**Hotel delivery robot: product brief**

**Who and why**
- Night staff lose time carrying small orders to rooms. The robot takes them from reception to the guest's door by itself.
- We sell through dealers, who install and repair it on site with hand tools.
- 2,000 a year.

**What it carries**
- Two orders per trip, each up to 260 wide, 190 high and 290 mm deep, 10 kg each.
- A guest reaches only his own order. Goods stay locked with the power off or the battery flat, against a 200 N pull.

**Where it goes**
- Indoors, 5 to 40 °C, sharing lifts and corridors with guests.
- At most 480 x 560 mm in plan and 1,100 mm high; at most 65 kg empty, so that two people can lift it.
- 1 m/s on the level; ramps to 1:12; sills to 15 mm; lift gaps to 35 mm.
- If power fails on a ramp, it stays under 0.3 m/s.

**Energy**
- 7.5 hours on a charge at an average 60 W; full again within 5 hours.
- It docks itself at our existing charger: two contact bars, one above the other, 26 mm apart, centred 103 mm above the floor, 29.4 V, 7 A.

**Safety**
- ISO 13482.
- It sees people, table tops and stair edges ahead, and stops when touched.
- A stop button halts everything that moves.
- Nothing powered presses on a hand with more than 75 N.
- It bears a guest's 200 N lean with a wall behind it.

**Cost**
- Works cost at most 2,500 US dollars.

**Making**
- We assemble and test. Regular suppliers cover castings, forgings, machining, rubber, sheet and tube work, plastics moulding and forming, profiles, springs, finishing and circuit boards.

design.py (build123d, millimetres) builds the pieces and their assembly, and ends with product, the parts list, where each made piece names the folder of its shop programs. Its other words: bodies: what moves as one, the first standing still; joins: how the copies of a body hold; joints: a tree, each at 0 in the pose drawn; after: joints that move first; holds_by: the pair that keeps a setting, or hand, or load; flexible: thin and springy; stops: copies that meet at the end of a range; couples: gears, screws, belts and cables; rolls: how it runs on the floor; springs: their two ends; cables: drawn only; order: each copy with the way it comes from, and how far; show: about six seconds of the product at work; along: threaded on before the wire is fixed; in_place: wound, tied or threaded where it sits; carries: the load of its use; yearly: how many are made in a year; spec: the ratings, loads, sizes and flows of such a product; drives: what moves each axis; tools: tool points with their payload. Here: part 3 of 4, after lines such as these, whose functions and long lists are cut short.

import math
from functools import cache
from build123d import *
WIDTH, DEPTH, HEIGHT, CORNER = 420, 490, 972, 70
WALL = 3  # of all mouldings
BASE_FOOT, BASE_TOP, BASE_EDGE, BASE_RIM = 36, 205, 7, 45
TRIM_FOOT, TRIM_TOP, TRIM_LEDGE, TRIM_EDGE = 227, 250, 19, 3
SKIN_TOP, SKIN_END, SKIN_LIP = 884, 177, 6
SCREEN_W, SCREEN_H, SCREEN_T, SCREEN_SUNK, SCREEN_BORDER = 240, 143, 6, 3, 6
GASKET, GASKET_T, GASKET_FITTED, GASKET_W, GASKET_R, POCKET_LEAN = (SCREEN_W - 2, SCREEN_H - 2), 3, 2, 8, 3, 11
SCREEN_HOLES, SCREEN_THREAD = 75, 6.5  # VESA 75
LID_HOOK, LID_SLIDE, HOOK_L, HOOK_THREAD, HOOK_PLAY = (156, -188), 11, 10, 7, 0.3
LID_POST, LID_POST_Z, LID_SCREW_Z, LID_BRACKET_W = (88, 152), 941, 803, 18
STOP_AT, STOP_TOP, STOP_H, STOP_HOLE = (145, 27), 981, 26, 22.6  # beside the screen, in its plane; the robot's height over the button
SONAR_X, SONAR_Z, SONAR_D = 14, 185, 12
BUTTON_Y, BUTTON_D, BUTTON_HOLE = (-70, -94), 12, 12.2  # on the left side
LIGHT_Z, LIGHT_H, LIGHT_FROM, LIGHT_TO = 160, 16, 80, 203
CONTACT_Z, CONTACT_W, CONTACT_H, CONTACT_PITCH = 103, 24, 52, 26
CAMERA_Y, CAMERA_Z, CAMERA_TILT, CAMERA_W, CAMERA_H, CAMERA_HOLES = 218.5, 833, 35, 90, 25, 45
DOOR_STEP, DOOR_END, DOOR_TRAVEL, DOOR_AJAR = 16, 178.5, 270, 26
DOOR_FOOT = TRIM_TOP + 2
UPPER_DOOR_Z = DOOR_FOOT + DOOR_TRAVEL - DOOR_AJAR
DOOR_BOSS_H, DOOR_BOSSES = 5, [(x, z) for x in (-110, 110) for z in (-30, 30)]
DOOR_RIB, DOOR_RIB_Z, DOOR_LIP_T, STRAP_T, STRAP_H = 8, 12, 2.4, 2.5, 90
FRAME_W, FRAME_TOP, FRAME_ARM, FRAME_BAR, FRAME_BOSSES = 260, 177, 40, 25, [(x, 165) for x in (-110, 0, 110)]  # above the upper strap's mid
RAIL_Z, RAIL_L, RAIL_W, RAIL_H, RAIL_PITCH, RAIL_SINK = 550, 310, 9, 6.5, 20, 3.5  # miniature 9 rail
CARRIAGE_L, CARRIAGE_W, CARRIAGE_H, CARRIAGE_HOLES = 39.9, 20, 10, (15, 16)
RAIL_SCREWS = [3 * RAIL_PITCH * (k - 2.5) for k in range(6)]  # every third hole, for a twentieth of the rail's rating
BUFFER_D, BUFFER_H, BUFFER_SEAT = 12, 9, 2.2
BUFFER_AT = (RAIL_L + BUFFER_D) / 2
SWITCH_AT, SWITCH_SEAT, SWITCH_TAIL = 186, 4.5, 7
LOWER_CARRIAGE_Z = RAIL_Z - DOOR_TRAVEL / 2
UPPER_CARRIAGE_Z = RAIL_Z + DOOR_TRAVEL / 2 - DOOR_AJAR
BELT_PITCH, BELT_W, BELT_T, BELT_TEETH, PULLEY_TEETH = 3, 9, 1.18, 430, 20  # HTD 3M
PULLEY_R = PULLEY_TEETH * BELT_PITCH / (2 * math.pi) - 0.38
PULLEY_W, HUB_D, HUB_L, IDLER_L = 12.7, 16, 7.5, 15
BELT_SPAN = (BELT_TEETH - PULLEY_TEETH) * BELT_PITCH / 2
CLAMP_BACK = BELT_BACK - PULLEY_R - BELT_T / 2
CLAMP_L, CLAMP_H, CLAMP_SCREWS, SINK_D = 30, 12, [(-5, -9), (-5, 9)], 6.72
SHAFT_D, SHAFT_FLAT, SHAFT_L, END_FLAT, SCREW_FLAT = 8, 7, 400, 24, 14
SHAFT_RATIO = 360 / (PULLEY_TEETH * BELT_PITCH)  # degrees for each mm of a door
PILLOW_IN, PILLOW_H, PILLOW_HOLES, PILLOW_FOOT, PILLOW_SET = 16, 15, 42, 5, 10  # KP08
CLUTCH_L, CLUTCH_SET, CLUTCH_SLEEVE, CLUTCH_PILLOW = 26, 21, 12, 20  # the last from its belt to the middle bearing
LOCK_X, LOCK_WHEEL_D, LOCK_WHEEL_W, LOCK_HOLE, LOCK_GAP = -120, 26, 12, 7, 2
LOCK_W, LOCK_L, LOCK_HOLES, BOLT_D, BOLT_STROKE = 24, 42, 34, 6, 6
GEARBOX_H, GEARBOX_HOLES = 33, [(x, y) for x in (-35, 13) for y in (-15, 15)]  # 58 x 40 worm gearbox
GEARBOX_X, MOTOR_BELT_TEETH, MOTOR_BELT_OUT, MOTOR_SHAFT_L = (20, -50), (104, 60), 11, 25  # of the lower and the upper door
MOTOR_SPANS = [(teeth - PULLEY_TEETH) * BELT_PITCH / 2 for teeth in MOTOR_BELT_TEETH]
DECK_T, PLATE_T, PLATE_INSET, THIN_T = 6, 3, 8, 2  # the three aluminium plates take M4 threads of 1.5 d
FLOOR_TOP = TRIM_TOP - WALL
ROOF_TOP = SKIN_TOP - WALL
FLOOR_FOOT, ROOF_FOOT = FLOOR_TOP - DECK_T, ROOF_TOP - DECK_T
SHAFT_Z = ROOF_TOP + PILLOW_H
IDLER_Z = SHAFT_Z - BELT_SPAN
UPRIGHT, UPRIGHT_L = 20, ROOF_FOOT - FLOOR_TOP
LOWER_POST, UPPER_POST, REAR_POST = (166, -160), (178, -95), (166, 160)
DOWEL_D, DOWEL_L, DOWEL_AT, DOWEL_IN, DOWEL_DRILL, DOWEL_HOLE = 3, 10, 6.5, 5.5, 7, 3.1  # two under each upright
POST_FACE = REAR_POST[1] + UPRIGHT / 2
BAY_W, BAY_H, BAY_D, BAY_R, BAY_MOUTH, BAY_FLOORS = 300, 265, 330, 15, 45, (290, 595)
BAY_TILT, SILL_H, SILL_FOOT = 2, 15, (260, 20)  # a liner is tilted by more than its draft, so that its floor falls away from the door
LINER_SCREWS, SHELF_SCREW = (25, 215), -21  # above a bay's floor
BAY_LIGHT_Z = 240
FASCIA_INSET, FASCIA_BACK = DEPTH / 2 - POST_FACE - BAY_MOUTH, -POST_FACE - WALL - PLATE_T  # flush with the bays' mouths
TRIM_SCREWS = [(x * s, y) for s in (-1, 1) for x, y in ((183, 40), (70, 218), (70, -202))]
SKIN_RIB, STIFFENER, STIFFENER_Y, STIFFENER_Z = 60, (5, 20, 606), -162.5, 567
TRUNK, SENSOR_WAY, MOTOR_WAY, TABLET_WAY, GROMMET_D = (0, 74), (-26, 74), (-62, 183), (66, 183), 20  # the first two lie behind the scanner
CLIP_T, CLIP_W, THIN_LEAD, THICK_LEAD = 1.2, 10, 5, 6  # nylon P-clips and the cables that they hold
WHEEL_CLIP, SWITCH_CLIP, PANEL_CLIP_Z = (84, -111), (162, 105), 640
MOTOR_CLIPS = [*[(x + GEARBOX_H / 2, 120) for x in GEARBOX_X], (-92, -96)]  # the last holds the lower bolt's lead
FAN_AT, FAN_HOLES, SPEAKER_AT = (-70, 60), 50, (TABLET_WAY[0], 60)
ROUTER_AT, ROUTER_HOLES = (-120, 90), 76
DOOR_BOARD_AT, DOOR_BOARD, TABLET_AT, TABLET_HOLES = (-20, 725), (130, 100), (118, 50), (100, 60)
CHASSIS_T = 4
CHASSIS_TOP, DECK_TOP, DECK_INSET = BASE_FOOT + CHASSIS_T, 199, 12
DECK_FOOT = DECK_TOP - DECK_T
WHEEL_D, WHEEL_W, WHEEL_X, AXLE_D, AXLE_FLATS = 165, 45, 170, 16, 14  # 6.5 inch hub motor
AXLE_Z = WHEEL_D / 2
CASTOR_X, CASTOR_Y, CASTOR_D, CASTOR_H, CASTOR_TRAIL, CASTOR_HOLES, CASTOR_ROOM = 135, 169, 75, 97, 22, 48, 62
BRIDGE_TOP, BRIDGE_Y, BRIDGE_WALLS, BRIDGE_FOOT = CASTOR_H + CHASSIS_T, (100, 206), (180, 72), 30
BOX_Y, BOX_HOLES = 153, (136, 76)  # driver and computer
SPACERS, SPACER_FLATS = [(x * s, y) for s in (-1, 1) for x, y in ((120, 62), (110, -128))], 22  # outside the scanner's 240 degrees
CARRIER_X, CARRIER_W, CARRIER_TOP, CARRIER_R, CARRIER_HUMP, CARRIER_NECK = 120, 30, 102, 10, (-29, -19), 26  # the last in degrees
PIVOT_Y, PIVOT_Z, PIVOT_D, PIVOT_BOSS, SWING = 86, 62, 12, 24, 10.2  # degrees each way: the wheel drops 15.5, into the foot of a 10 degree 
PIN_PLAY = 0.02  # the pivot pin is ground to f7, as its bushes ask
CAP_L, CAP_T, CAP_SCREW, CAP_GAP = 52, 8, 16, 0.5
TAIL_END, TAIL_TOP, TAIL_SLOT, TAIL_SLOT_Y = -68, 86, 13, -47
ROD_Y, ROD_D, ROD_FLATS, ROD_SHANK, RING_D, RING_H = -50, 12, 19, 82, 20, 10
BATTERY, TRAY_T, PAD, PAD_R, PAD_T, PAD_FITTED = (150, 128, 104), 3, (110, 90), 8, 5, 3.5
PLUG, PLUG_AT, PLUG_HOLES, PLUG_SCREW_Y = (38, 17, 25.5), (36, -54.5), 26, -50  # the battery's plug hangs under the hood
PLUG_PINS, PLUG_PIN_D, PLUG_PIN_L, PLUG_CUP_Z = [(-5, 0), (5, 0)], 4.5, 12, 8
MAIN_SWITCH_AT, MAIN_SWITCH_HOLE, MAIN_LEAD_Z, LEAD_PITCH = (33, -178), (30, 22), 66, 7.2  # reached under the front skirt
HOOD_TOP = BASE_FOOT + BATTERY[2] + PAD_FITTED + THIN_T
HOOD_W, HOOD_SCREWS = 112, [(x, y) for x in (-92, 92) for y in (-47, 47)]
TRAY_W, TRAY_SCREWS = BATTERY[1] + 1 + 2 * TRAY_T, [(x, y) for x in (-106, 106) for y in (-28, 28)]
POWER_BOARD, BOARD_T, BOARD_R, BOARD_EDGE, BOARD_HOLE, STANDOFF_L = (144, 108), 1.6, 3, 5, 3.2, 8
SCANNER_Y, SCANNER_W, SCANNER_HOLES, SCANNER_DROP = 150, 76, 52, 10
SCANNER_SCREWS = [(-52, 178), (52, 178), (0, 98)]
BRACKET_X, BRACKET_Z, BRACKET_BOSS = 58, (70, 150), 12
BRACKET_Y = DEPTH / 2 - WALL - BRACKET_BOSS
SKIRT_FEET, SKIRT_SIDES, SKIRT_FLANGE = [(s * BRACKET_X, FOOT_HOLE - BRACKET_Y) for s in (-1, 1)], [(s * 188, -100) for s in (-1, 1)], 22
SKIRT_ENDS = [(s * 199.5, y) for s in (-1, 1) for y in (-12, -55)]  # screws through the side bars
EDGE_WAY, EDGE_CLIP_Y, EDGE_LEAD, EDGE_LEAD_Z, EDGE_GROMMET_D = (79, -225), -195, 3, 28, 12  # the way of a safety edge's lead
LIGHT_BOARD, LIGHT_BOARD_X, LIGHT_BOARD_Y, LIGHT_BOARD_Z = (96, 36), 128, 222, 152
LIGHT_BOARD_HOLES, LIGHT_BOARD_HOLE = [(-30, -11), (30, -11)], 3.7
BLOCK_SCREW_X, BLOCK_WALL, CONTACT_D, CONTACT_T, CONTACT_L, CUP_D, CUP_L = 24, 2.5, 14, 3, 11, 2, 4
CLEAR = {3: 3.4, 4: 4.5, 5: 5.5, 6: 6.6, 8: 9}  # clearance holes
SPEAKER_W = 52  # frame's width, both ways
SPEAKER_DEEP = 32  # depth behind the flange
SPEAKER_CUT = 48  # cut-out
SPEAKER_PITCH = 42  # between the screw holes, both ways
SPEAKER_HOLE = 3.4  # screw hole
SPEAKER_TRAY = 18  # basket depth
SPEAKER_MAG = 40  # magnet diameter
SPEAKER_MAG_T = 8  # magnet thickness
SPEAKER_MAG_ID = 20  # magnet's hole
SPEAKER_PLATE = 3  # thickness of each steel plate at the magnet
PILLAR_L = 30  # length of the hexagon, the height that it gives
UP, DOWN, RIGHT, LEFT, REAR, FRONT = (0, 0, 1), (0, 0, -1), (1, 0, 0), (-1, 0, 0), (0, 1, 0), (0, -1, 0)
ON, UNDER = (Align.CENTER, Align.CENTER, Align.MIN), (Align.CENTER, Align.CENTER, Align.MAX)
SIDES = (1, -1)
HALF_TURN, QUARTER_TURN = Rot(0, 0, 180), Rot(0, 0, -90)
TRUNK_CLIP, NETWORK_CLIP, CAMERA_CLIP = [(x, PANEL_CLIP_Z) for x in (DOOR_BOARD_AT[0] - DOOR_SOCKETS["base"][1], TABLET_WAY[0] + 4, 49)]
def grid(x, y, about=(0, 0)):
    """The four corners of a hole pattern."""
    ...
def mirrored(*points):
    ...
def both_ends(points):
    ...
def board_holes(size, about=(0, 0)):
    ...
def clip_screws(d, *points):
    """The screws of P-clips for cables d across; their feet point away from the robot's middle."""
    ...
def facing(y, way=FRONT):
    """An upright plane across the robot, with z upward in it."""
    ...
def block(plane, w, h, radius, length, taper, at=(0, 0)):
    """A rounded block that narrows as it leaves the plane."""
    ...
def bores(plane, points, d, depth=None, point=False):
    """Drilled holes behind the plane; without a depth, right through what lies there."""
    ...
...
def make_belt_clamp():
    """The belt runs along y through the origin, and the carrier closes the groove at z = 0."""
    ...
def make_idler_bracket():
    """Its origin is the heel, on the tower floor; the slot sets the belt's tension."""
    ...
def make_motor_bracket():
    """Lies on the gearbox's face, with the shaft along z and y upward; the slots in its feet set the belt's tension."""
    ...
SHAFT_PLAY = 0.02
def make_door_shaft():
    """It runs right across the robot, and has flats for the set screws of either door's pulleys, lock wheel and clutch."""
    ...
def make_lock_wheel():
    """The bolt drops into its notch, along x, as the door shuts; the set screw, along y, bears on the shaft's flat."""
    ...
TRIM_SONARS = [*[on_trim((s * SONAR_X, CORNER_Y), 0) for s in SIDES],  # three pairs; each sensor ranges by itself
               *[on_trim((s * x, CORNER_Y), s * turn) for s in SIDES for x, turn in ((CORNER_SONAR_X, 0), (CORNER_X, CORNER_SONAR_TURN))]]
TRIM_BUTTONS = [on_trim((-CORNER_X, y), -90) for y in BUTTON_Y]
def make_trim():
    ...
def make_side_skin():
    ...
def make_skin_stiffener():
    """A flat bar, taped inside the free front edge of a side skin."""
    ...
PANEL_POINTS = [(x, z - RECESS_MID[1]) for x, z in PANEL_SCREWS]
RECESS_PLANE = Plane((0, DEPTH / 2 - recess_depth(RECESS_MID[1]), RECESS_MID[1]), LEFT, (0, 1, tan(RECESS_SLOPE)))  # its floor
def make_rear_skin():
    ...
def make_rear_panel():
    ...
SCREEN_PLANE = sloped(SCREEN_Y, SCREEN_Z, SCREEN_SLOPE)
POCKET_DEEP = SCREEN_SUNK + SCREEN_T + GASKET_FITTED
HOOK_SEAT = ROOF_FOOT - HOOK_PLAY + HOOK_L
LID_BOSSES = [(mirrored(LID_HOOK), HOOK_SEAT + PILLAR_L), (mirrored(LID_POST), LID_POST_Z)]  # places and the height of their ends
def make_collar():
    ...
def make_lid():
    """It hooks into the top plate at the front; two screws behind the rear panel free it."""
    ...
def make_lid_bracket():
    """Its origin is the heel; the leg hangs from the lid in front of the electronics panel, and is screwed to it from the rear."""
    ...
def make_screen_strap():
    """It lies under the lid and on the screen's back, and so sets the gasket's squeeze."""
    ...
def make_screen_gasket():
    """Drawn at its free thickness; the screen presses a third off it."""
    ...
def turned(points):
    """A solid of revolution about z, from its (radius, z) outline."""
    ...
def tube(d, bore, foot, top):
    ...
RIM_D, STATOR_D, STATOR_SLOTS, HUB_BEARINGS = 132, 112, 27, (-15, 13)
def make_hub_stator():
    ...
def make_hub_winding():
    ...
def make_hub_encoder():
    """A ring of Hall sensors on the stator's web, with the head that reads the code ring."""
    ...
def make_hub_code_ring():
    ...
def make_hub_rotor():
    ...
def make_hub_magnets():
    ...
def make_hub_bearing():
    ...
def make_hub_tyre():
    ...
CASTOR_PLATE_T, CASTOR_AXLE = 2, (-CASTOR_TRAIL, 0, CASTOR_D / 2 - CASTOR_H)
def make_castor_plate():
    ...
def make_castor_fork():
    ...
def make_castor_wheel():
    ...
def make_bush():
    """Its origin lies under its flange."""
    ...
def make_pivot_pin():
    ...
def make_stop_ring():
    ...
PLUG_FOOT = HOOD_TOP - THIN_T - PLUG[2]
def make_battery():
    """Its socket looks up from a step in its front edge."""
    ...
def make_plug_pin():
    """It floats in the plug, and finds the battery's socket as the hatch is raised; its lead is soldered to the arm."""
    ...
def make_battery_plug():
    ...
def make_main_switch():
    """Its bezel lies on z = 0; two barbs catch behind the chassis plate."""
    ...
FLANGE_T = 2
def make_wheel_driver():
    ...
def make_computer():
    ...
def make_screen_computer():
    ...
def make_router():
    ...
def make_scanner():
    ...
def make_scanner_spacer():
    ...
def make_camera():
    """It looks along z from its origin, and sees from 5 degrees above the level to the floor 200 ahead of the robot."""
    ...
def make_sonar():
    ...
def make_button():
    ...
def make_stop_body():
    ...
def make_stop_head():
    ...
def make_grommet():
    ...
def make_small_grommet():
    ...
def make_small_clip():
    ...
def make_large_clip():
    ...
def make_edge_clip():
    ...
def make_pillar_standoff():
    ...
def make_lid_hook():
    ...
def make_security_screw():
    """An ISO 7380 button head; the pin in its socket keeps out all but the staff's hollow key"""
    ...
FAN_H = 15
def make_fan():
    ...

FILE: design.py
def make_speaker_frame():
    a, b = SPEAKER_CUT / 2 - 1.5, min(SPEAKER_MAG / 2 + 3, SPEAKER_CUT / 2 - 2)
    with BuildPart() as frame:
        with BuildSketch(Plane.XZ):  # 0.8 mm sheet, pressed to a bowl
            with BuildLine():
                Polyline((0, -SPEAKER_TRAY), (b, -SPEAKER_TRAY), (a + 0.9, 0), (a + 0.9, 0.8), (a, 0.8), (b - 0.9, -SPEAKER_TRAY + 0.8), (0, -SPEAKER_TRAY + 0.8), close=True)
            make_face()
        revolve(axis=Axis.Z)
        with PolarLocations((a + b) / 2, 4):
            with Locations((0, 0, -SPEAKER_TRAY * 0.48)):
                Box(12, SPEAKER_CUT * 0.42, SPEAKER_TRAY * 0.5, mode=Mode.SUBTRACT)  # windows behind the cone
        with BuildSketch():
            with BuildSketch(mode=Mode.PRIVATE) as rounds:
                Circle(SPEAKER_W / 2)
                with GridLocations(SPEAKER_PITCH, SPEAKER_PITCH, 2, 2):
                    Circle(SPEAKER_HOLE)
            make_hull(rounds.sketch.edges())
            Circle(a, mode=Mode.SUBTRACT)
            with GridLocations(SPEAKER_PITCH, SPEAKER_PITCH, 2, 2):
                Circle(SPEAKER_HOLE / 2, mode=Mode.SUBTRACT)
        extrude(amount=0.8)
        with Locations((0, 0, -SPEAKER_TRAY), (0, 0, -SPEAKER_TRAY - SPEAKER_PLATE - SPEAKER_MAG_T)):
            Cylinder(SPEAKER_MAG / 2 - 1, SPEAKER_PLATE, align=(Align.CENTER, Align.CENTER, Align.MAX))
        with Locations((0, 0, -SPEAKER_TRAY)):
            Cylinder(SPEAKER_MAG_ID / 2 - 2, SPEAKER_DEEP - SPEAKER_TRAY, align=(Align.CENTER, Align.CENTER, Align.MAX))  # the pole
    return frame.part


def make_speaker_magnet():
    with BuildPart() as magnet:
        with Locations((0, 0, -SPEAKER_TRAY - SPEAKER_PLATE)):
            Cylinder(SPEAKER_MAG / 2, SPEAKER_MAG_T, align=(Align.CENTER, Align.CENTER, Align.MAX))
            Cylinder(SPEAKER_MAG_ID / 2, SPEAKER_MAG_T, align=(Align.CENTER, Align.CENTER, Align.MAX), mode=Mode.SUBTRACT)
        chamfer(magnet.edges().filter_by(GeomType.CIRCLE), 0.5)
    return magnet.part


def make_speaker_cone():
    a, c, low, roll = SPEAKER_CUT / 2 - 1.5, SPEAKER_MAG_ID / 2 - 1.4, -SPEAKER_TRAY + 2.5, 0.08 * SPEAKER_W
    with BuildPart() as cone:
        with BuildSketch(Plane.XZ):  # edge, half-round roll, cone and dust cap: one curve drawn twice, 0.4 mm apart
            with BuildLine():
                for z in (0.8, 1.2):
                    Line((a + 1.5, z), (a - 0.5, z))
                    ThreePointArc((a - 0.5, z), (a - 0.5 - roll / 2, z + 0.35 * roll), (a - 0.5 - roll, z))
                    Line((a - 0.5 - roll, z), (c, low + z))
                    ThreePointArc((c, low + z), (c / 2, low + z + 0.26 * c), (0, low + z + 0.35 * c))
                Line((a + 1.5, 0.8), (a + 1.5, 1.2))
                Line((0, low + 0.35 * c + 0.8), (0, low + 0.35 * c + 1.2))
            make_face()
        revolve(axis=Axis.Z)
        with BuildSketch(Plane.XY.offset(0.8)):  # the card ring that holds the edge down
            Circle(SPEAKER_W / 2 - 0.5)
            Circle(a + 0.5, mode=Mode.SUBTRACT)
            with GridLocations(SPEAKER_PITCH, SPEAKER_PITCH, 2, 2):
                Circle(SPEAKER_HOLE, mode=Mode.SUBTRACT)
        extrude(amount=1.2)
    return cone.part


def make_speaker_terminals():
    inner = SPEAKER_MAG / 2 - 0.9
    long = min(SPEAKER_CUT / 2 - 0.8, SPEAKER_MAG / 2 + 8) - inner  # so that the tags pass the cut-out
    with BuildPart() as terminals:
        with Locations((0, -inner, -SPEAKER_TRAY)):
            Box(10, 2.8, 1, align=(Align.CENTER, Align.MAX, Align.MAX))  # fibre board under the bowl's floor
        with Locations((-3, -inner, -SPEAKER_TRAY - 1), (3, -inner, -SPEAKER_TRAY - 1)):
            Box(2.4, long, 0.5, align=(Align.CENTER, Align.MAX, Align.MAX))
    return terminals.part


def rail_section(length, play):
    w, n, h = RAIL_W / 2 + play, 3.7 + play, RAIL_H + play
    half = [(w, -play), (w, 2.9), (n, 3.8), (n, 4.4), (w, 5.2), (w, h)]
    with BuildPart() as bar:
        with BuildSketch(Plane.YZ):
            Polygon(*half, *[(-y, z) for y, z in half[::-1]], align=None)
        extrude(amount=length / 2, both=True)
    return bar.part


def make_rail():
    with BuildPart() as rail:
        add(rail_section(RAIL_L, 0))
        with Locations((0, 0, RAIL_H)):
            with GridLocations(RAIL_PITCH, 0, RAIL_L // RAIL_PITCH + 1, 1):
                CounterBoreHole(3.5 / 2, 6 / 2, RAIL_SINK)
    return rail.part


def make_carriage():
    with BuildPart() as carriage:
        with Locations((0, 0, 2)):
            Box(CARRIAGE_L - 10, CARRIAGE_W, CARRIAGE_H - 2, align=ON)
            Box(CARRIAGE_L, CARRIAGE_W - 0.6, CARRIAGE_H - 2.4, align=ON)
        add(rail_section(CARRIAGE_L, 0.05), mode=Mode.SUBTRACT)
        add(bores(Plane.XY.offset(CARRIAGE_H), grid(*CARRIAGE_HOLES[::-1]), 3, 3), mode=Mode.SUBTRACT)
    return carriage.part


def make_buffer():
    return turned([(1.65, 0), (BUFFER_D / 2, 0), (BUFFER_D / 2, BUFFER_H - 0.5), (5.5, BUFFER_H), (3.4, BUFFER_H), (3.4, BUFFER_SEAT), (1.65, BUFFER_SEAT)])


def make_end_switch():
    with BuildPart() as switch:
        with Locations((SWITCH_TAIL, 0, 0)):
            Box(25, 8, 8, align=(Align.MAX, Align.CENTER, Align.MIN))
        with Locations((0, 0, 8)):
            CounterBoreHole(3.2 / 2, 6 / 2, 8 - SWITCH_SEAT)
    return switch.part


MOTOR_D, MOTOR_END = 31.5, -100


def make_door_motor():
    with BuildPart() as motor:
        add(block(Plane.XY, 58, 40, 3, -GEARBOX_H, 0, (-11, 0)))
        with Locations(Location(((MOTOR_END - 40) / 2, 0, -GEARBOX_H / 2), (0, 90, 0))):
            Cylinder(MOTOR_D / 2, -MOTOR_END - 40)
        fillet(motor.faces().sort_by(Axis.X)[0].edges(), 1.5)
        add(tube(13, SHAFT_D, 0, 1))
        add(tube(SHAFT_D + 0.1, 0, 2 - GEARBOX_H, 1), mode=Mode.SUBTRACT)
        add(tube(26.2, SHAFT_D, -20.1, -12.9), mode=Mode.SUBTRACT)
        add(bores(Plane.XY, GEARBOX_HOLES, 4, 6), mode=Mode.SUBTRACT)
    return motor.part


def make_motor_shaft():
    with BuildPart() as shaft:
        add(tube(SHAFT_D - SHAFT_PLAY, 0, 3 - GEARBOX_H, MOTOR_SHAFT_L))
        add(tube(26, 0, -20, -13))  # worm wheel
        with Locations((0, SHAFT_FLAT, MOTOR_SHAFT_L)):
            Box(SHAFT_D, SHAFT_D, 24, mode=Mode.SUBTRACT)
    return shaft.part


def set_screw_holes(*heights):
    return bores(facing(HUB_D / 2, REAR), [(0, z) for z in heights], 4, HUB_D / 2)


def make_clutch_hub():
    """Disc springs under a nut pinch the pulley between two linings; they are drawn as one body"""
    bore, sleeve, half = SHAFT_D / 2, CLUTCH_SLEEVE / 2, PULLEY_W / 2
    with BuildPart() as hub:
        add(turned([(bore, -half - 3), (11.5, -half - 3), (11.5, -half), (sleeve, -half), (sleeve, half), (12.5, half), (12.5, 16),
                    (HUB_D / 2, 16), (HUB_D / 2, CLUTCH_L), (bore, CLUTCH_L)]))
        add(set_screw_holes(CLUTCH_SET), mode=Mode.SUBTRACT)
    return hub.part


def make_clutch_pulley():
    return toothed_wheel(CLUTCH_SLEEVE + 0.06)


PLUNGER = (12, 32)  # behind the lock's face, with the bolt shot


def make_door_lock():
    """The bolt runs along z, away from the wheel; y is up."""
    foot = Plane((0, -PILLOW_H, LOCK_L / 2), RIGHT, REAR)
    with BuildPart() as lock:
        add([block(foot, LOCK_W, LOCK_L, 1, PILLOW_H + LOCK_W / 2, 0), block(foot, LOCK_HOLES + 10, 14, 3, FLANGE_T, 0)])
        add([tube(BOLT_D + 0.1, 0, 0, LOCK_L), tube(11.2, 0, PLUNGER[0], PLUNGER[1] + BOLT_STROKE)], mode=Mode.SUBTRACT)
        add(bores(foot, mirrored((LOCK_HOLES / 2, 0)), CLEAR[4]), mode=Mode.SUBTRACT)
    return lock.part


def make_lock_bolt():
    """Its spring shoots it 5 deep into the wheel, and keeps it there without power; its coil draws it, or in service the knob on its tail."""
    r, tip = BOLT_D / 2, 1 - LOCK_GAP - BOLT_STROKE
    return turned([(0, tip), (r - 0.5, tip), (r, tip + 0.5), (r, PLUNGER[0]), (5.5, PLUNGER[0]), (5.5, PLUNGER[1]), (r, PLUNGER[1]),
                   (r, LOCK_L + 3), (5, LOCK_L + 3), (5, LOCK_L + 6), (0, LOCK_L + 6)])


def make_pillow_block():
    with BuildPart() as housing:
        Cylinder(13.5, 13)
        with Locations((0, -PILLOW_H, 0)):
            Box(55, PILLOW_FOOT, 13, align=(Align.CENTER, Align.MIN, Align.CENTER))
            Box(27, PILLOW_H, 13, align=(Align.CENTER, Align.MIN, Align.CENTER))
        add([tube(13.06, 0, -7, 7), tube(18.06, 0, -2.03, 2.03)], mode=Mode.SUBTRACT)
        add(bores(Plane.XZ, mirrored((PILLOW_HOLES / 2, 0)), 5.3), mode=Mode.SUBTRACT)
    return housing.part


def make_pillow_ring():
    with BuildPart() as ring:
        add([tube(13, SHAFT_D, -6.5, 7), tube(18, SHAFT_D, -2, 2), tube(HUB_D, SHAFT_D, 7, 13)])
        add(set_screw_holes(PILLOW_SET), mode=Mode.SUBTRACT)
    return ring.part


def toothed_wheel(bore):
    half = PULLEY_W / 2
    with BuildPart() as wheel:
        with BuildSketch():
            Circle(PULLEY_R)
            with PolarLocations(PULLEY_R - 0.3, PULLEY_TEETH):
                Circle(0.95, mode=Mode.SUBTRACT)
            Circle(bore / 2, mode=Mode.SUBTRACT)
        extrude(amount=half, both=True)
        add([tube(23, bore, half - 1.2, half), tube(23, bore, -half, 1.2 - half)])
    return wheel.part


PULLEY_SET = (PULLEY_W + HUB_L) / 2


def make_pulley():
    with BuildPart() as pulley:
        add([toothed_wheel(SHAFT_D), tube(HUB_D, SHAFT_D, PULLEY_W / 2, PULLEY_W / 2 + HUB_L)])
        add([set_screw_holes(PULLEY_SET), QUARTER_TURN * set_screw_holes(PULLEY_SET)], mode=Mode.SUBTRACT)
    return pulley.part


def make_idler():
    with BuildPart() as idler:
        add(toothed_wheel(9.06))
        add(tube(12.06, 0, -4.03, 4.03), mode=Mode.SUBTRACT)
    return idler.part


def make_idler_hub():
    with BuildPart() as hub:
        add([tube(9, 5.05, -IDLER_L / 2, IDLER_L / 2), tube(12, 5.05, -4, 4)])
    return hub.part


def endless_belt(span, rotation=0):
    with BuildPart() as belt:
        with BuildSketch():  # the belt's back without its teeth
            SlotCenterToCenter(span, 2 * (PULLEY_R + BELT_T), rotation=rotation)
            SlotCenterToCenter(span, 2 * PULLEY_R, rotation=rotation, mode=Mode.SUBTRACT)
        extrude(amount=BELT_W / 2, both=True)
    return belt.part


def make_belt():
    return endless_belt(BELT_SPAN, 90)


def make_lower_motor_belt():
    """The upper door's shaft passes between its runs."""
    return endless_belt(MOTOR_SPANS[0])


def make_upper_motor_belt():
    return endless_belt(MOTOR_SPANS[1])


def make_bay_light():
    return block(Plane.XY, 220, 14, 3, 6, 10)


SCREEN_BACK = GASKET_FITTED + WALL


def make_screen_panel(room=0):
    return block(Plane.XY.offset(SCREEN_T - 1), SCREEN_W - 2 * (SCREEN_BORDER - room), SCREEN_H - 2 * (SCREEN_BORDER - room), 0.5, 1, 0)


def make_screen_frame():
    with BuildPart() as frame:
        add([block(Plane.XY, SCREEN_W, SCREEN_H, 2, SCREEN_T, 0), block(Plane.XY, 160, 90, 6, -SCREEN_BACK, 0)])
        add(make_screen_panel(1), mode=Mode.SUBTRACT)
        add(bores(Plane.XY.offset(SCREEN_THREAD - SCREEN_BACK), grid(SCREEN_HOLES, SCREEN_HOLES), 4, SCREEN_THREAD), mode=Mode.SUBTRACT)
    return frame.part


# ======== Standard fasteners
HEADS = {"ISO7380": {3: (5.7, 1.65, 2), 4: (7.6, 2.2, 2.5), 5: (9.5, 2.75, 3), 6: (10.5, 3.3, 4)},  # across, high, key
         "ISO4762": {3: (5.5, 3, 2.5), 6: (10, 6, 5), 8: (13, 8, 6)},
         "TAPPING": {2.9: (5.5, 2.4, 2), 3.5: (6.6, 2.9, 2.5)}}
LOCK_NUTS = {5: (8, 4.7, 6.2), 6: (10, 5.2, 7)}


def nut(d, flats, high):
    return hexagon(flats, 0, high) - tube(d, 0, 0, high)


def lock_nut(d, flats, metal, high):
    return nut(d, flats, metal) + tube(flats - 0.6, d, metal, high)


@cache
def fastener(name):
    standard, size = name.split()
    d, length = (float(v) for v in (size.lstrip("M") + "x0").split("x")[:2])
    if standard in HEADS:
        across, high, key = HEADS[standard][d]
        tip, point = (0.1 * d, 0.8 * d) if standard == "TAPPING" else (0.38 * d, 0.12 * d)
        rim, crown = {"ISO7380": (0.15, 0.26), "ISO4762": (0.9, 0.45), "TAPPING": (0.55, 0.33)}[standard]
        bulge = [(0.45 * across, 0.45 * high)] if standard == "ISO7380" else []
        outline = [(0, -length), (tip, -length), (d / 2, point - length), (d / 2, 0), (across / 2, 0), (across / 2, rim * high), *bulge, (crown * across, high), (0, high)]
        return turned(outline) - hexagon(key, 0.4 * high, high)
    return {"ISO4026": lambda: turned([(0, -length), (1.5, -length), (d / 2, 0.5 - length), (d / 2, 0), (0, 0)]) - hexagon(2, -1.5, 0),
            "ISO10642": lambda: turned([(0, -length), (0.4 * d, -length), (d / 2, 0.1 * d - length), (d / 2, -0.62 * d), (1.12 * d, 0), (0, 0)]) - hexagon(2, -1.1, 0),
            "ISO2338": lambda: turned([(0, 0), (0.4 * d, 0), (d / 2, 0.1 * d), (d / 2, length - 0.1 * d), (0.4 * d, length), (0, length)]),
            "INSERT": lambda: tube(d + 1, d, -length, 0),
            "STANDOFF": lambda: tube(STANDOFF_D[d], d, 0, length),
            "ISO7040": lambda: lock_nut(d, *LOCK_NUTS[d])}[standard]()


# ======== Places
def seat(point, way=UP):
    """The place of a piece whose z points that way."""
    return Location(Plane(point, z_dir=way))


def level(points, z, way=UP):
    return [seat((x, y, z), way) for x, y in points]


def wall(points, y, way):
    return [seat((x, y, z), way) for x, z in points]


def across(x, y, z, way):
    """The place of a piece whose z points across the robot and whose y points up."""
    return Location(Plane((x, y, z), (0, way, 0), (way, 0, 0)))


def on_post(post, z, along=UP):
    """A place on an upright's outer face, with x along the rail."""
    side = math.copysign(1, post[0])
    return Location(Plane((post[0] + side * UPRIGHT / 2, post[1], z), along, (side, 0, 0)))


def outward(x, y, z):
    """A place whose x points away from the robot's middle."""
    return Location((x, y, z), (0, 0, 0 if x > 0 else 180))


def clipped(point, way=UP):
    """The place of a P-clip on a face that looks that way."""
    return Location(Plane(point, (math.copysign(1, point[0]), 0, 0), way))


def twice(places):
    """At the front, and again at the rear."""
    return [*places, *[HALF_TURN * place for place in places]]


def on(places, points, z):
    return [place * Pos(x, y, z) for place in places for x, y in points]


MIDDLE = [(0, 0)]
WHEELS = [across(s * WHEEL_X, 0, AXLE_Z, s) for s in SIDES]
FORKS = [outward(x, y, PIVOT_Z) for x, y in PIVOTS]
BUSHES = [across(x + s * CARRIER_W / 2, y, PIVOT_Z, s) for x, y in PIVOTS for s in SIDES]
BATTERY_PLUG, MAIN_SWITCH = Pos(*PLUG_AT, PLUG_FOOT), Location(Plane((*MAIN_SWITCH_AT, BASE_FOOT), RIGHT, DOWN))
CASTOR_PLACES = [Location((x, y, CASTOR_H), (0, 0, 90)) for x, y in CASTORS]
LENSES = twice([Location(), Location((0, 0, 2 * LIGHT_Z), (0, 180, 0))])
LIGHT_BOARDS = twice([Location(facing(BOARD_T - LIGHT_BOARD_Y)) * Pos(s * LIGHT_BOARD_X, LIGHT_BOARD_Z) for s in SIDES])
CONTACTS = wall([(0, CONTACT_Z + s * CONTACT_PITCH / 2) for s in SIDES], -BLOCK_FACE, REAR)
SONARS = wall(mirrored((SONAR_X, SONAR_Z)), -DEPTH / 2, FRONT) + [Location(face) for face in TRIM_SONARS]
BUTTONS = [Location(face) for face in TRIM_BUTTONS]
CAMERA = Location(CAMERA_FACE)
STOP = Location(SCREEN_PLANE) * Pos(*STOP_AT)
DRIVER, COMPUTER = Pos(0, -BOX_Y, BRIDGE_TOP), Pos(0, BOX_Y, BRIDGE_TOP)
POWER_BOARD_PLACE = Pos(0, 0, HOOD_TOP - THIN_T + STANDOFF_L)
DOOR_BOARD_PLACE = Location(facing(POST_FACE + STANDOFF_L, REAR)) * Pos(-DOOR_BOARD_AT[0], DOOR_BOARD_AT[1])
TABLET = Pos(*TABLET_AT, ROOF_TOP)
SCANNER_Z = DECK_FOOT - SCANNER_DROP
CARRIAGE_Z = [LOWER_CARRIAGE_Z] * 2 + [UPPER_CARRIAGE_Z] * 2
RAILS = [on_post(post, RAIL_Z) for post in RAIL_POSTS]
CARRIAGES = [on_post(post, z) for post, z in zip(RAIL_POSTS, CARRIAGE_Z)]
BUFFERS = on(RAILS, [(-BUFFER_AT, 0), (BUFFER_AT, 0)], 0)
SWITCHES = [on_post(post, RAIL_Z + s * SWITCH_AT, (0, 0, s)) for post in (LOWER_POST, UPPER_POST) for s in (-1, 1)]
CLAMPS = [on_post(post, z, REAR) * Pos(CLAMP_BACK, 0, CARRIAGE_H) for post, z in zip(RAIL_POSTS, CARRIAGE_Z)]
IDLERS = [across(x, y, IDLER_Z, math.copysign(1, x)) for x, y in BELTS]
GEARBOXES = [across(x, y, SHAFT_Z, -1) for x, y in MOTORS]
MOTOR_PULLEYS = on(GEARBOXES, MIDDLE, MOTOR_BELT_OUT)
MOTOR_BELTS = [pulley * Pos(span / 2, 0) for pulley, span in zip(MOTOR_PULLEYS, MOTOR_SPANS)]
PILLOW_PLACES = [across(x, y, SHAFT_Z, way) for x, y, way in PILLOWS]
SHAFT_TURNS = [Pos(0, y, SHAFT_Z) * Rot(SHAFT_RATIO * ajar, 0, 0) * Pos(0, -y, -SHAFT_Z) for y, ajar in zip(SHAFT_Y, (0, DOOR_AJAR))]


def spun(places):
    """The places on the lower and on the upper shaft as the doors stand; with a door shut, its shaft's flats lie on top."""
    return [SHAFT_TURNS[2 * k // len(places)] * place for k, place in enumerate(places)]


PULLEYS = spun([across(x, y, SHAFT_Z, way) for (x, y), way in zip(BELTS, (1, -1, -1, 1))])
SHAFTS = spun([across(-SHAFT_L / 2, y, SHAFT_Z, 1) for y in SHAFT_Y])
CLUTCH_PLACES = spun([across(x, y, SHAFT_Z, way) for x, y, way in CLUTCHES])
LOCK_WHEELS = spun([across(LOCK_X, y, SHAFT_Z, -s) * Pos(0, 0, -LOCK_WHEEL_W / 2) for s, y in zip(SIDES, SHAFT_Y)])
LOCKS = [Pos(LOCK_X, 0, SHAFT_Z) * Location(facing(y - s * (LOCK_WHEEL_D / 2 + LOCK_GAP), (0, -s, 0))) for s, y in zip(SIDES, SHAFT_Y)]
BOLTS = [lock * Pos(0, 0, drawn) for lock, drawn in zip(LOCKS, (0, BOLT_STROKE))]
BAYS = [Location((0, -POST_FACE, z), (-BAY_TILT, 0, 0)) for z in BAY_FLOORS]
BAY_LIGHTS = [bay * Location(facing(BAY_BACK)) * Pos(0, BAY_LIGHT_Z) for bay in BAYS]
GUARDS = [Pos(0, FASCIA_BACK + PLATE_T / 2) * turn for turn in (Location(), HALF_TURN)]
SCREEN = Location(SCREEN_PLANE.offset(GASKET_FITTED - POCKET_DEEP))
SPEAKER = Location(Plane((*SPEAKER_AT, FLOOR_FOOT), RIGHT, DOWN))
TRUNK_HOLD, NETWORK_HOLD, CAMERA_HOLD = (clipped((x, POST_FACE + STANDOFF_L, z), REAR) for x, z in (TRUNK_CLIP, NETWORK_CLIP, CAMERA_CLIP))
WHEEL_HOLDS, MOTOR_HOLDS = [clipped((*p, BRIDGE_TOP)) for p in mirrored(WHEEL_CLIP)], [clipped((*p, ROOF_TOP)) for p in MOTOR_CLIPS]
SWITCH_HOLDS = [clipped((*SWITCH_CLIP, FLOOR_TOP)), clipped((*SWITCH_CLIP, ROOF_FOOT), DOWN)]
LARGE_CLIPS, SMALL_CLIPS = [*WHEEL_HOLDS, TRUNK_HOLD], [NETWORK_HOLD, CAMERA_HOLD, *SWITCH_HOLDS, *MOTOR_HOLDS]
EDGE_CLIPS = twice([clipped((*EDGE_CLIP, BRIDGE_TOP))])


ON_ROUND = (SHAFT_D - SHAFT_PLAY) / 2


def set_screws(places, heights, floor=SHAFT_FLAT - SHAFT_D / 2):
    return [place * seat((0, floor + 5, z), REAR) for place in places for z in heights]


def door_fixings(inset, z, back, bosses=DOOR_BOSSES):
    return wall([(x, z + k) for x, k in bosses], strap_front(inset) - back, REAR)


# Machine screws without a lock nut have a nylon locking patch, and those that bear on plastics are tightened to 0.3 N m; they are drawn and named plain
FIXINGS = {
    "castors": ("ISO7380 M6x14", [p * Rot(180, 0, 0) for p in on(CASTOR_PLACES, grid(CASTOR_HOLES, CASTOR_HOLES), -CASTOR_PLATE_T)]),
    "castor nuts": ("ISO7040 M6", on(CASTOR_PLACES, grid(CASTOR_HOLES, CASTOR_HOLES), CHASSIS_T)),
    "bridges": ("ISO7380 M6x16", level(BRIDGE_FEET, BASE_FOOT, DOWN)),
    "bridge nuts": ("ISO7040 M6", level(BRIDGE_FEET, CHASSIS_TOP + CHASSIS_T)),
    "post feet": ("ISO7380 M6x16", level(BASE_POSTS, CASTOR_H, DOWN)),
    "forks": ("ISO7380 M6x14", level(FORK_SCREWS, BASE_FOOT, DOWN)),
    "pivot pins": ("ISO4026 M4x5", on(FORKS, [(FORK_SET_X, 0)], (PIVOT_D - PIN_PLAY) / 2 + 5)),
    "rod feet": ("ISO7380 M6x16", level(RODS, BASE_FOOT, DOWN)),
    "deck": ("ISO7380 M6x16", level(RODS + BASE_POSTS, DECK_TOP)),

    "axles": ("ISO4762 M6x20", level(CAP_SCREWS, AXLE_Z - AXLE_FLATS / 2 - CAP_T, DOWN)),
    "spacer feet": ("ISO4762 M8x16", level(SPACERS, DECK_FOOT, DOWN)),
    "tower": ("ISO4762 M8x16", level(SPACERS, FLOOR_TOP)),
    "boxes": ("ISO7380 M4x6", twice(level(grid(*BOX_HOLES, (0, -BOX_Y)), BRIDGE_TOP + FLANGE_T))),
    "hood": ("ISO7380 M4x6", level(HOOD_SCREWS, CHASSIS_TOP + THIN_T)),
    "battery tray": ("ISO7380 M4x8", level(TRAY_SCREWS, BASE_FOOT - TRAY_T, DOWN)),
    "battery plug": ("ISO7380 M3x6", level(PLUG_SCREWS, HOOD_TOP)),
    "power standoffs": ("STANDOFF M3x8", level(board_holes(POWER_BOARD), HOOD_TOP - THIN_T)),
    "power board": ("ISO7380 M3x6", on([POWER_BOARD_PLACE], board_holes(POWER_BOARD), BOARD_T)),
    "scanner": ("ISO4762 M3x8", level(grid(SCANNER_HOLES, SCANNER_HOLES, (0, SCANNER_Y)), SCANNER_Z - PLATE_T, DOWN)),
    "scanner mount": ("ISO7380 M4x20", level(SCANNER_SCREWS, SCANNER_Z - PLATE_T, DOWN)),
    "camera": ("ISO7380 M4x6", [p * Rot(180, 0, 0) for p in on([CAMERA], CAMERA_SCREWS, -CAMERA_H - THIN_T)]),
    "cover brackets": ("TAPPING 3.5x13", twice(wall(mirrored(*[(BRACKET_X, z) for z in BRACKET_Z]), CHASSIS_T - BRACKET_Y, REAR))),
    "light boards": ("TAPPING 3.5x13", [p * Rot(180, 0, 0) for p in on(LIGHT_BOARDS, LIGHT_BOARD_HOLES, 0)]),
    "contact block": ("TAPPING 3.5x13", wall(mirrored((BLOCK_SCREW_X, CONTACT_Z)), BRACKET_Y - BLOCK_WALL, FRONT)),
    "contact nuts": ("ISO7040 M5", [p * Pos(0, 0, -BLOCK_WALL) * Rot(180, 0, 0) for p in CONTACTS]),
    "skirt feet": ("ISO7380 M4x12", twice(level(SKIRT_FEET, BASE_FOOT - WALL, DOWN))),
    "skirt sides": ("ISO7380 M4x8", twice(level(SKIRT_SIDES, BASE_FOOT - WALL, DOWN))),
    "skirt ends": ("TAPPING 3.5x13", twice(level(SKIRT_ENDS, CHASSIS_TOP))),
    "trim": ("ISO7380 M4x10", level(TRIM_SCREWS, TRIM_TOP)),
    "fan": ("ISO7380 M4x20", level(grid(FAN_HOLES, FAN_HOLES, FAN_AT), FLOOR_TOP + FAN_H)),
    "speaker": ("ISO7380 M3x6", on([SPEAKER], grid(SPEAKER_PITCH, SPEAKER_PITCH), 0.8)),
    "dowels": ("ISO2338 3x10", level(DOWELS, FLOOR_TOP + DOWEL_IN - DOWEL_L)),
    "upright feet": ("ISO7380 M5x16", level(POSTS, FLOOR_FOOT, DOWN)),
    "top plate": ("ISO7380 M5x16", level(POSTS, ROOF_TOP)),
    "rails": ("ISO4762 M3x8", on(RAILS, [(z, 0) for z in RAIL_SCREWS], RAIL_H - RAIL_SINK)),
    "buffers": ("ISO4762 M3x8", on(BUFFERS, MIDDLE, BUFFER_SEAT)),
    "switches": ("ISO4762 M3x10", on(SWITCHES, MIDDLE, SWITCH_SEAT)),
    "idler brackets": ("ISO7380 M4x10", level(IDLER_SCREWS, FLOOR_TOP + PLATE_T)),
    "idler axles": ("ISO7380 M5x25", on(IDLERS, MIDDLE, IDLER_L / 2)),
    "idler nuts": ("ISO7040 M5", [p * Rot(180, 0, 0) for p in on(IDLERS, MIDDLE, -IDLER_L / 2 - PLATE_T)]),
    "shelves": ("ISO7380 M4x10", twice(wall(mirrored(*[(REAR_POST[0], z + SHELF_SCREW) for z in BAY_FLOORS]), -POST_FACE - THIN_T, FRONT))),
    "liners": ("ISO7380 M4x12", wall(GUARD_SCREWS, FASCIA_BACK, FRONT)),
    "fascia": ("ISO7380 M4x20", wall(FASCIA_SCREWS, FASCIA_BACK - WALL, FRONT)),
    "gearboxes": ("ISO7380 M4x8", on(GEARBOXES, GEARBOX_HOLES, PLATE_T)),
    "motor feet": ("ISO7380 M4x10", level(MOTOR_SCREWS, ROOF_TOP + PLATE_T)),
    "pillow blocks": ("ISO7380 M4x12", level(PILLOW_SCREWS, ROOF_TOP + PILLOW_FOOT)),
    "locks": ("ISO7380 M4x8", level(LOCK_SCREWS, ROOF_TOP + FLANGE_T)),
    "lock wheels": ("ISO4026 M4x5", set_screws(LOCK_WHEELS, [LOCK_WHEEL_W / 2])),
    "clutches": ("ISO4026 M4x5", set_screws(CLUTCH_PLACES, [CLUTCH_SET])),
    "pillow rings": ("ISO4026 M4x5", set_screws(spun(PILLOW_PLACES), [PILLOW_SET], ON_ROUND)),
    "pulleys": ("ISO4026 M4x5", set_screws(PULLEYS, [PULLEY_SET])),
    "pulley sides": ("ISO4026 M4x5", set_screws([p * QUARTER_TURN for p in PULLEYS], [PULLEY_SET], ON_ROUND)),
    "motor pulleys": ("ISO4026 M4x5", set_screws(MOTOR_PULLEYS, [PULLEY_SET])),
    "motor pulley sides": ("ISO4026 M4x5", set_screws([p * QUARTER_TURN for p in MOTOR_PULLEYS], [PULLEY_SET], ON_ROUND)),
    "door inserts": ("INSERT M3x4", door_fixings(DOOR_STEP, LOWER_CARRIAGE_Z, STRAP_T) + door_fixings(0, UPPER_CARRIAGE_Z, STRAP_T)),
    "doors": ("ISO7380 M3x6", door_fixings(DOOR_STEP, LOWER_CARRIAGE_Z, 0) + door_fixings(0, UPPER_CARRIAGE_Z, 0)),
    "frame inserts": ("INSERT M3x4", door_fixings(0, UPPER_CARRIAGE_Z, STRAP_T, FRAME_BOSSES)),
    "frame": ("ISO7380 M3x6", door_fixings(0, UPPER_CARRIAGE_Z, 0, FRAME_BOSSES)),
    "carriages": ("ISO10642 M3x5", on(CARRIAGES, grid(*CARRIAGE_HOLES[::-1]), CARRIAGE_H + STRAP_T)),  # 0.5 short of the threads' floor
    "clamps": ("TAPPING 2.9x9.5", on(CLAMPS, CLAMP_SCREWS, STRAP_T)),
    "router": ("ISO7380 M4x8", level(ROUTER_SCREWS, ROOF_TOP + FLANGE_T)),
    "door standoffs": ("STANDOFF M3x8", on([DOOR_BOARD_PLACE], board_holes(DOOR_BOARD), -STANDOFF_L)),
    "door board": ("ISO7380 M3x6", on([DOOR_BOARD_PLACE], board_holes(DOOR_BOARD), BOARD_T)),
    "screen computer": ("ISO4762 M3x8", on([TABLET], grid(*TABLET_HOLES), FLANGE_T)),
    "electronics panel": ("ISO7380 M4x10", wall(PANEL_FIXINGS, POST_FACE + THIN_T, REAR)),
    "clip standoffs": ("STANDOFF M4x8", wall(PANEL_CLIP_SCREWS, POST_FACE, REAR)),
    "clips": ("ISO7380 M4x8", [p for d, clips in ((THICK_LEAD, LARGE_CLIPS), (THIN_LEAD, SMALL_CLIPS), (EDGE_LEAD, EDGE_CLIPS))
                              for p in on(clips, clip_screws(d, *MIDDLE), 2 * CLIP_T)]),
    "collar": ("ISO7380 M4x12", level(SIDE_SCREWS + REAR_SCREWS, SKIN_TOP + WALL)),
    "screen": ("ISO7380 M4x8", [p * Rot(180, 0, 0) for p in on([SCREEN], grid(SCREEN_HOLES, SCREEN_HOLES), -SCREEN_BACK - PLATE_T)]),
    "lid inserts": ("INSERT M4x6", [p for points, z in LID_BOSSES for p in level(points, z, DOWN)]),
    "lid brackets": ("ISO7380 M4x8", level(mirrored(LID_POST), LID_POST_Z - PLATE_T, DOWN)),
    "lid": ("ISO7380 M4x8", wall(LID_SCREWS, POST_FACE + THIN_T, REAR)),
    "panel inserts": ("INSERT M4x6", on([Location(RECESS_PLANE)], PANEL_POINTS, 0)),
}
KINDS = {"ISO7380": "Button screw", "ISO4762": "Cap screw", "TAPPING": "Tapping screw", "ISO4026": "Set screw", "INSERT": "Insert",
         "STANDOFF": "Standoff", "ISO7040": "Lock nut", "ISO10642": "Countersunk screw", "ISO2338": "Dowel pin"}


def placed(piece, places):
    return [place * piece for place in places]


def fitted(name):
    """Every copy of one standard fastener."""
    return placed(fastener(name), [place for sold, places in FIXINGS.values() if sold == name for place in places])


if __name__ == "__main__":
    assembly = Compound(children=[
        Location() * make_chassis_plate(),  # Chassis plate-1
        *placed(make_castor_bridge(), twice([Location()])),  # Castor bridge
        *placed(make_castor_plate(), CASTOR_PLACES),  # Castor plate
        *placed(make_castor_fork(), CASTOR_PLACES),  # Castor fork
        *placed(make_castor_wheel(), CASTOR_PLACES),  # Castor wheel
        *placed(make_base_post(), level(BASE_POSTS, BRIDGE_TOP)),  # Base post
        *placed(make_guide_rod(), level(RODS, CHASSIS_TOP)),  # Guide rod
        *placed(make_stop_ring(), level(RODS, CHASSIS_TOP) + level(RODS, CHASSIS_TOP + ROD_SHANK - RING_H)),  # Stop ring
        *placed(make_spring(), level(RODS, TAIL_TOP)),  # Spring
        *placed(make_wheel_carrier(), level(mirrored((CARRIER_X, 0)), AXLE_Z)),  # Wheel carrier
        *placed(make_bush(), BUSHES),  # Bush
        *placed(make_pivot_fork(), FORKS),  # Pivot fork
        *placed(make_pivot_pin(), [across(x, y, PIVOT_Z, 1) for x, y in PIVOTS]),  # Pivot pin
        *placed(make_axle_cap(), level(mirrored((CARRIER_X, 0)), AXLE_Z - AXLE_FLATS / 2)),  # Axle cap
        *placed(make_hub_stator(), WHEELS),  # Hub stator
        *placed(make_hub_winding(), WHEELS),  # Hub winding
        *placed(make_hub_encoder(), WHEELS),  # Hub encoder
        *placed(make_hub_code_ring(), WHEELS),  # Hub code ring
        *placed(make_hub_rotor(), WHEELS),  # Hub rotor
        *placed(make_hub_magnets(), WHEELS),  # Hub magnets
        *placed(make_hub_bearing(), [wheel * Pos(0, 0, z) for wheel in WHEELS for z in HUB_BEARINGS]),  # Hub bearing
        *placed(make_hub_tyre(), WHEELS),  # Tyre
        Location((0, 0, BASE_FOOT - TRAY_T)) * make_battery_tray(),  # Battery tray-1
        Location((0, 0, BASE_FOOT)) * make_battery(),  # Battery-1
        Location((0, 0, CHASSIS_TOP)) * make_battery_hood(),  # Battery hood-1
        Location((0, 0, HOOD_TOP - THIN_T)) * make_battery_pad(),  # Battery pad-1
        BATTERY_PLUG * make_battery_plug(),  # Battery plug-1
        *placed(make_plug_pin(), on([BATTERY_PLUG], PLUG_PINS, 0)),  # Battery plug pin
        MAIN_SWITCH * make_main_switch(),  # Main switch-1
        POWER_BOARD_PLACE * make_power_board(),  # Power board-1
        DRIVER * make_wheel_driver(),  # Wheel driver-1
        COMPUTER * make_computer(),  # Navigation computer-1
        Location() * make_deck(),  # Deck-1
        Location((0, SCANNER_Y, SCANNER_Z)) * make_scanner_mount(),  # Scanner mount-1
        Location((0, SCANNER_Y, SCANNER_Z)) * make_scanner(),  # Laser scanner-1
        *placed(make_scanner_spacer(), level(SCANNER_SCREWS, SCANNER_Z)),  # Scanner spacer
        *placed(make_tower_spacer(), level(SPACERS, DECK_TOP)),  # Tower spacer
        *placed(make_grommet(), level([TRUNK, SENSOR_WAY], DECK_TOP) + level([TRUNK, SENSOR_WAY], FLOOR_TOP) + level([MOTOR_WAY, TABLET_WAY], ROOF_TOP)),  # Grommet
        *placed(make_small_grommet(), level(both_ends([EDGE_WAY]), CHASSIS_TOP)),  # Small grommet
        *placed(make_edge_clip(), EDGE_CLIPS),  # Edge cable clip
        *placed(make_large_clip(), LARGE_CLIPS),  # Large cable clip
        *placed(make_small_clip(), SMALL_CLIPS),  # Small cable clip
        Location() * make_front_cover(),  # Front cover-1
        HALF_TURN * make_rear_cover(),  # Rear cover-1
        *placed(make_cover_bracket(), twice([Pos(s * BRACKET_X, -BRACKET_Y, CHASSIS_TOP) for s in SIDES])),  # Cover bracket
        *placed(make_light_lens(), LENSES),  # Light lens
        *placed(make_light_board(), LIGHT_BOARDS),  # Light board
        STOP * make_stop_body(),  # Stop button-1
        STOP * make_stop_head(),  # Stop button head-1
        STOP * Pos(0, 0, -WALL - 6) * nut(22, 27, 6),  # Stop button nut-1
        *placed(make_sonar(), SONARS),  # Ultrasonic sensor
        Location((0, 0, CONTACT_Z)) * HALF_TURN * make_contact_block(),  # Contact block-1
        *placed(make_charging_contact(), CONTACTS),  # Charging contact
        *placed(make_skirt(), twice([Location()])),  # Skirt
        *placed(make_safety_edge(), twice([Location()])),  # Safety edge
        Location() * make_tower_floor(),  # Tower floor-1
        Location() * make_trim(),  # Trim-1
        *placed(make_button(), BUTTONS),  # Push button
        *placed(nut(BUTTON_D, 14, 3), on(BUTTONS, MIDDLE, -WALL - 3)),  # Push button nut
        Location((*FAN_AT, FLOOR_TOP)) * make_fan(),  # Fan-1
        SPEAKER * make_speaker_frame(),  # Speaker frame-1
        SPEAKER * make_speaker_magnet(),  # Speaker magnet-1
        SPEAKER * make_speaker_cone(),  # Speaker cone-1
        SPEAKER * make_speaker_terminals(),  # Speaker terminals-1
        *placed(make_upright(), [outward(x, y, FLOOR_TOP) for x, y in POSTS]),  # Upright
        *placed(make_rail(), RAILS),  # Rail
        *placed(make_carriage(), CARRIAGES),  # Carriage
        *placed(make_buffer(), BUFFERS),  # Buffer
        *placed(make_end_switch(), SWITCHES),  # End switch
        *placed(make_idler_bracket(), [outward(x, y, FLOOR_TOP) * Pos(-IDLER_L / 2, 0) for x, y in BELTS]),  # Idler bracket
        *placed(make_idler_hub(), IDLERS),  # Idler hub
        *placed(make_idler(), IDLERS),  # Idler
        *placed(make_shelf(), [Pos(0, 0, z) for z in BAY_FLOORS]),  # Shelf
        Location() * make_top_plate(),  # Top plate-1
        *placed(make_motor_bracket(), GEARBOXES),  # Motor bracket
        *placed(make_door_motor(), GEARBOXES),  # Door motor
        *placed(make_motor_shaft(), GEARBOXES),  # Door motor shaft
        MOTOR_BELTS[0] * make_lower_motor_belt(),  # Lower motor belt-1
        MOTOR_BELTS[1] * make_upper_motor_belt(),  # Upper motor belt-1
        *placed(make_clutch_hub(), CLUTCH_PLACES),  # Clutch hub
        *placed(make_clutch_pulley(), CLUTCH_PLACES),  # Clutch pulley
        *placed(make_door_shaft(), SHAFTS),  # Door shaft
        *placed(make_lock_wheel(), LOCK_WHEELS),  # Lock wheel
        *placed(make_door_lock(), LOCKS),  # Door lock
        *placed(make_lock_bolt(), BOLTS),  # Door lock bolt
        *placed(make_pillow_block(), PILLOW_PLACES),  # Pillow block
        *placed(make_pillow_ring(), spun(PILLOW_PLACES)),  # Pillow block ring
        *placed(make_pulley(), PULLEYS + MOTOR_PULLEYS),  # Pulley
        *placed(make_belt(), on(IDLERS, [(0, BELT_SPAN / 2)], 0)),  # Belt
        *placed(make_belt_clamp(), CLAMPS),  # Belt clamp
        *placed(make_bay_liner(), BAYS),  # Bay liner
        *placed(make_bay_sill(), BAYS),  # Bay sill
        *placed(make_bay_light(), BAY_LIGHTS),  # Bay light
        *placed(make_slot_guard(), GUARDS),  # Slot guard
        Location() * make_fascia(),  # Fascia-1
        Location((0, 0, LOWER_CARRIAGE_Z)) * make_lower_door_carrier(),  # Lower door carrier-1
        Location((0, 0, DOOR_FOOT)) * make_lower_door(),  # Lower door-1
        Location((0, 0, UPPER_CARRIAGE_Z)) * make_upper_door_carrier(),  # Upper door carrier-1
        Location((0, 0, UPPER_DOOR_Z)) * make_upper_door(),  # Upper door-1
        Location() * make_electronics_panel(),  # Electronics panel-1
        CAMERA * make_camera(),  # Depth camera-1
        DOOR_BOARD_PLACE * make_door_board(),  # Door board-1
        TABLET * make_screen_computer(),  # Screen computer-1
        Location((*ROUTER_AT, ROOF_TOP)) * make_router(),  # Router-1
        *placed(make_side_skin(), twice([Location()])),  # Side skin
        *placed(make_skin_stiffener(), level(mirrored((WIDTH / 2 - WALL - STIFFENER[0] / 2, STIFFENER_Y)), STIFFENER_Z)),  # Skin stiffener
        Location() * make_rear_skin(),  # Rear skin-1
        Location() * make_rear_panel(),  # Rear panel-1
        *placed(make_security_screw(), on([Location(RECESS_PLANE)], PANEL_POINTS, WALL)),  # Security screw

        Location() * make_collar(),  # Collar-1
        Location() * make_lid(),  # Lid-1
        *placed(make_lid_bracket(), level(mirrored((LID_POST[0], POST_FACE)), LID_POST_Z)),  # Lid bracket
        *placed(make_pillar_standoff(), level(mirrored(LID_HOOK), HOOK_SEAT + PILLAR_L, DOWN)),  # Lid pillar
        *placed(make_lid_hook(), level(mirrored(LID_HOOK), HOOK_SEAT, DOWN)),  # Lid hook
        SCREEN * Pos(0, 0, -GASKET_FITTED) * make_screen_gasket(),  # Screen gasket-1
        *placed(make_screen_strap(), on([SCREEN], mirrored((SCREEN_HOLES / 2, 0)), -SCREEN_BACK)),  # Screen strap
        SCREEN * make_screen_frame(),  # Touchscreen frame-1
        SCREEN * make_screen_panel(),  # Touchscreen-1
        *fitted("ISO7380 M3x6"),  # Button screw M3x6
        *fitted("ISO7380 M4x6"),  # Button screw M4x6
        *fitted("ISO7380 M4x8"),  # Button screw M4x8
        *fitted("ISO7380 M4x10"),  # Button screw M4x10
        *fitted("ISO7380 M4x12"),  # Button screw M4x12
        *fitted("ISO7380 M4x20"),  # Button screw M4x20
        *fitted("ISO7380 M5x16"),  # Button screw M5x16
        *fitted("ISO7380 M5x25"),  # Button screw M5x25
        *fitted("ISO7380 M6x14"),  # Button screw M6x14
        *fitted("ISO7380 M6x16"),  # Button screw M6x16
        *fitted("ISO4762 M3x8"),  # Cap screw M3x8
        *fitted("ISO4762 M3x10"),  # Cap screw M3x10
        *fitted("ISO4762 M6x20"),  # Cap screw M6x20
        *fitted("ISO4762 M8x16"),  # Cap screw M8x16
        *fitted("ISO10642 M3x5"),  # Countersunk screw M3x5
        *fitted("ISO2338 3x10"),  # Dowel pin 3x10
        *fitted("INSERT M3x4"),  # Insert M3x4
        *fitted("INSERT M4x6"),  # Insert M4x6
        *fitted("ISO7040 M5"),  # Lock nut M5
        *fitted("ISO7040 M6"),  # Lock nut M6
        *fitted("ISO4026 M4x5"),  # Set screw M4x5
        *fitted("STANDOFF M3x8"),  # Standoff M3x8
        *fitted("STANDOFF M4x8"),  # Standoff M4x8
        *fitted("TAPPING 2.9x9.5"),  # Tapping screw 2.9x9.5
        *fitted("TAPPING 3.5x13"),  # Tapping screw 3.5x13
    ])


# ======== The product
def each(piece, *numbers):
    return [f"{piece}-{n}" for n in numbers]


def piece_name(sold):
    standard, size = sold.split()
    return f"{KINDS[standard]} {size}"


def fixings(use, part=0, parts=1):
    """The copies of one use of a fastener, or of one of its equal parts."""
    sold, places = FIXINGS[use]
    before = list(FIXINGS)[:list(FIXINGS).index(use)]
    first, count = 1 + sum(len(FIXINGS[u][1]) for u in before if FIXINGS[u][0] == sold), len(places) // parts
    return each(piece_name(sold), *range(first + part * count, first + (part + 1) * count))


def put(copies, way=UP, travel=40):
    return {"put": [copies] if isinstance(copies, str) else copies, "from": way, "travel": travel}


def axis(place):
    return Plane(place).z_dir


def group(name, first, *steps):
    return {"group": name, "steps": [{"put": [first] if isinstance(first, str) else first}, *steps]}


def made(name, material, finish, **more):
    return {name: {"folder": name.lower().replace(" ", "_"), "material": material, "finish": finish, **more}}


def unit(sold, *parts):
    """The pieces of one bought unit: name, material, finish, grams and what else they list."""
    return {name: {"bought": sold, "material": material, "finish": finish, "grams": grams, **(more[0] if more else {})} for name, material, finish, grams, *more in parts}


PITCH = {3: 0.5, 4: 0.7, 5: 0.8, 12: 0.75, 22: 1.5}


def threads(d, *runs, male=False):
    return {"threads": [{"male": male, "d": d, "pitch": PITCH[d], "from": a, "to": b} for a, b in runs]}


def upright_threads(d, points, z0, z1):
    return threads(d, *[((x, y, z0), (x, y, z1)) for x, y in points])


def hub_threads(z):
    return threads(4, ((0, SHAFT_D / 2, z), (0, HUB_D / 2, z)))


WHITE, STEEL, BLACK, ZINC = "#f1f0ec plastic", "mild steel S235", "black paint", "zinc steel"
STRONG, FREE_CUTTING, ALUMINIUM, ANODISED = "structural steel S355", "free-cutting steel 11SMnPb30", "aluminium 6061-T6", "black anodised aluminium"
ALL = (1, 2, 3, 4)
HANDS = list(enumerate(("right", "left")))
DOORS = list(enumerate(("lower", "upper")))
CASTOR_NAMES = list(enumerate(("front left", "rear left", "front right", "rear right")))
BELT_NAMES = list(enumerate(f"{door} {hand}" for _, door in DOORS for _, hand in HANDS))
OUT = (RIGHT, LEFT)


def pair(piece, k):
    return each(piece, 2 * k + 1, 2 * k + 2)


def hub_motor(k):
    return [f"{piece}-{k + 1}" for piece in ("Hub stator", "Hub winding", "Hub encoder", "Hub code ring", "Hub rotor", "Hub magnets", "Tyre")] + pair("Hub bearing", k)


def bridge_steps(k, name, box):
    castors = (k, k + 2)
    return group(name, f"Castor bridge-{k + 1}",
                 *[put([f"Castor {part}-{c + 1}" for part in ("plate", "fork", "wheel")], DOWN, 60) for c in castors],
                 put([screw for c in castors for screw in fixings("castors", c, 4)], DOWN, 12), put([nut for c in castors for nut in fixings("castor nuts", c, 4)], UP, 12),
                 put(each("Base post", k + 1, k + 3)), put([fixings("post feet")[c] for c in castors], DOWN, 20),
                 put(box), put(fixings("boxes", k, 2)))
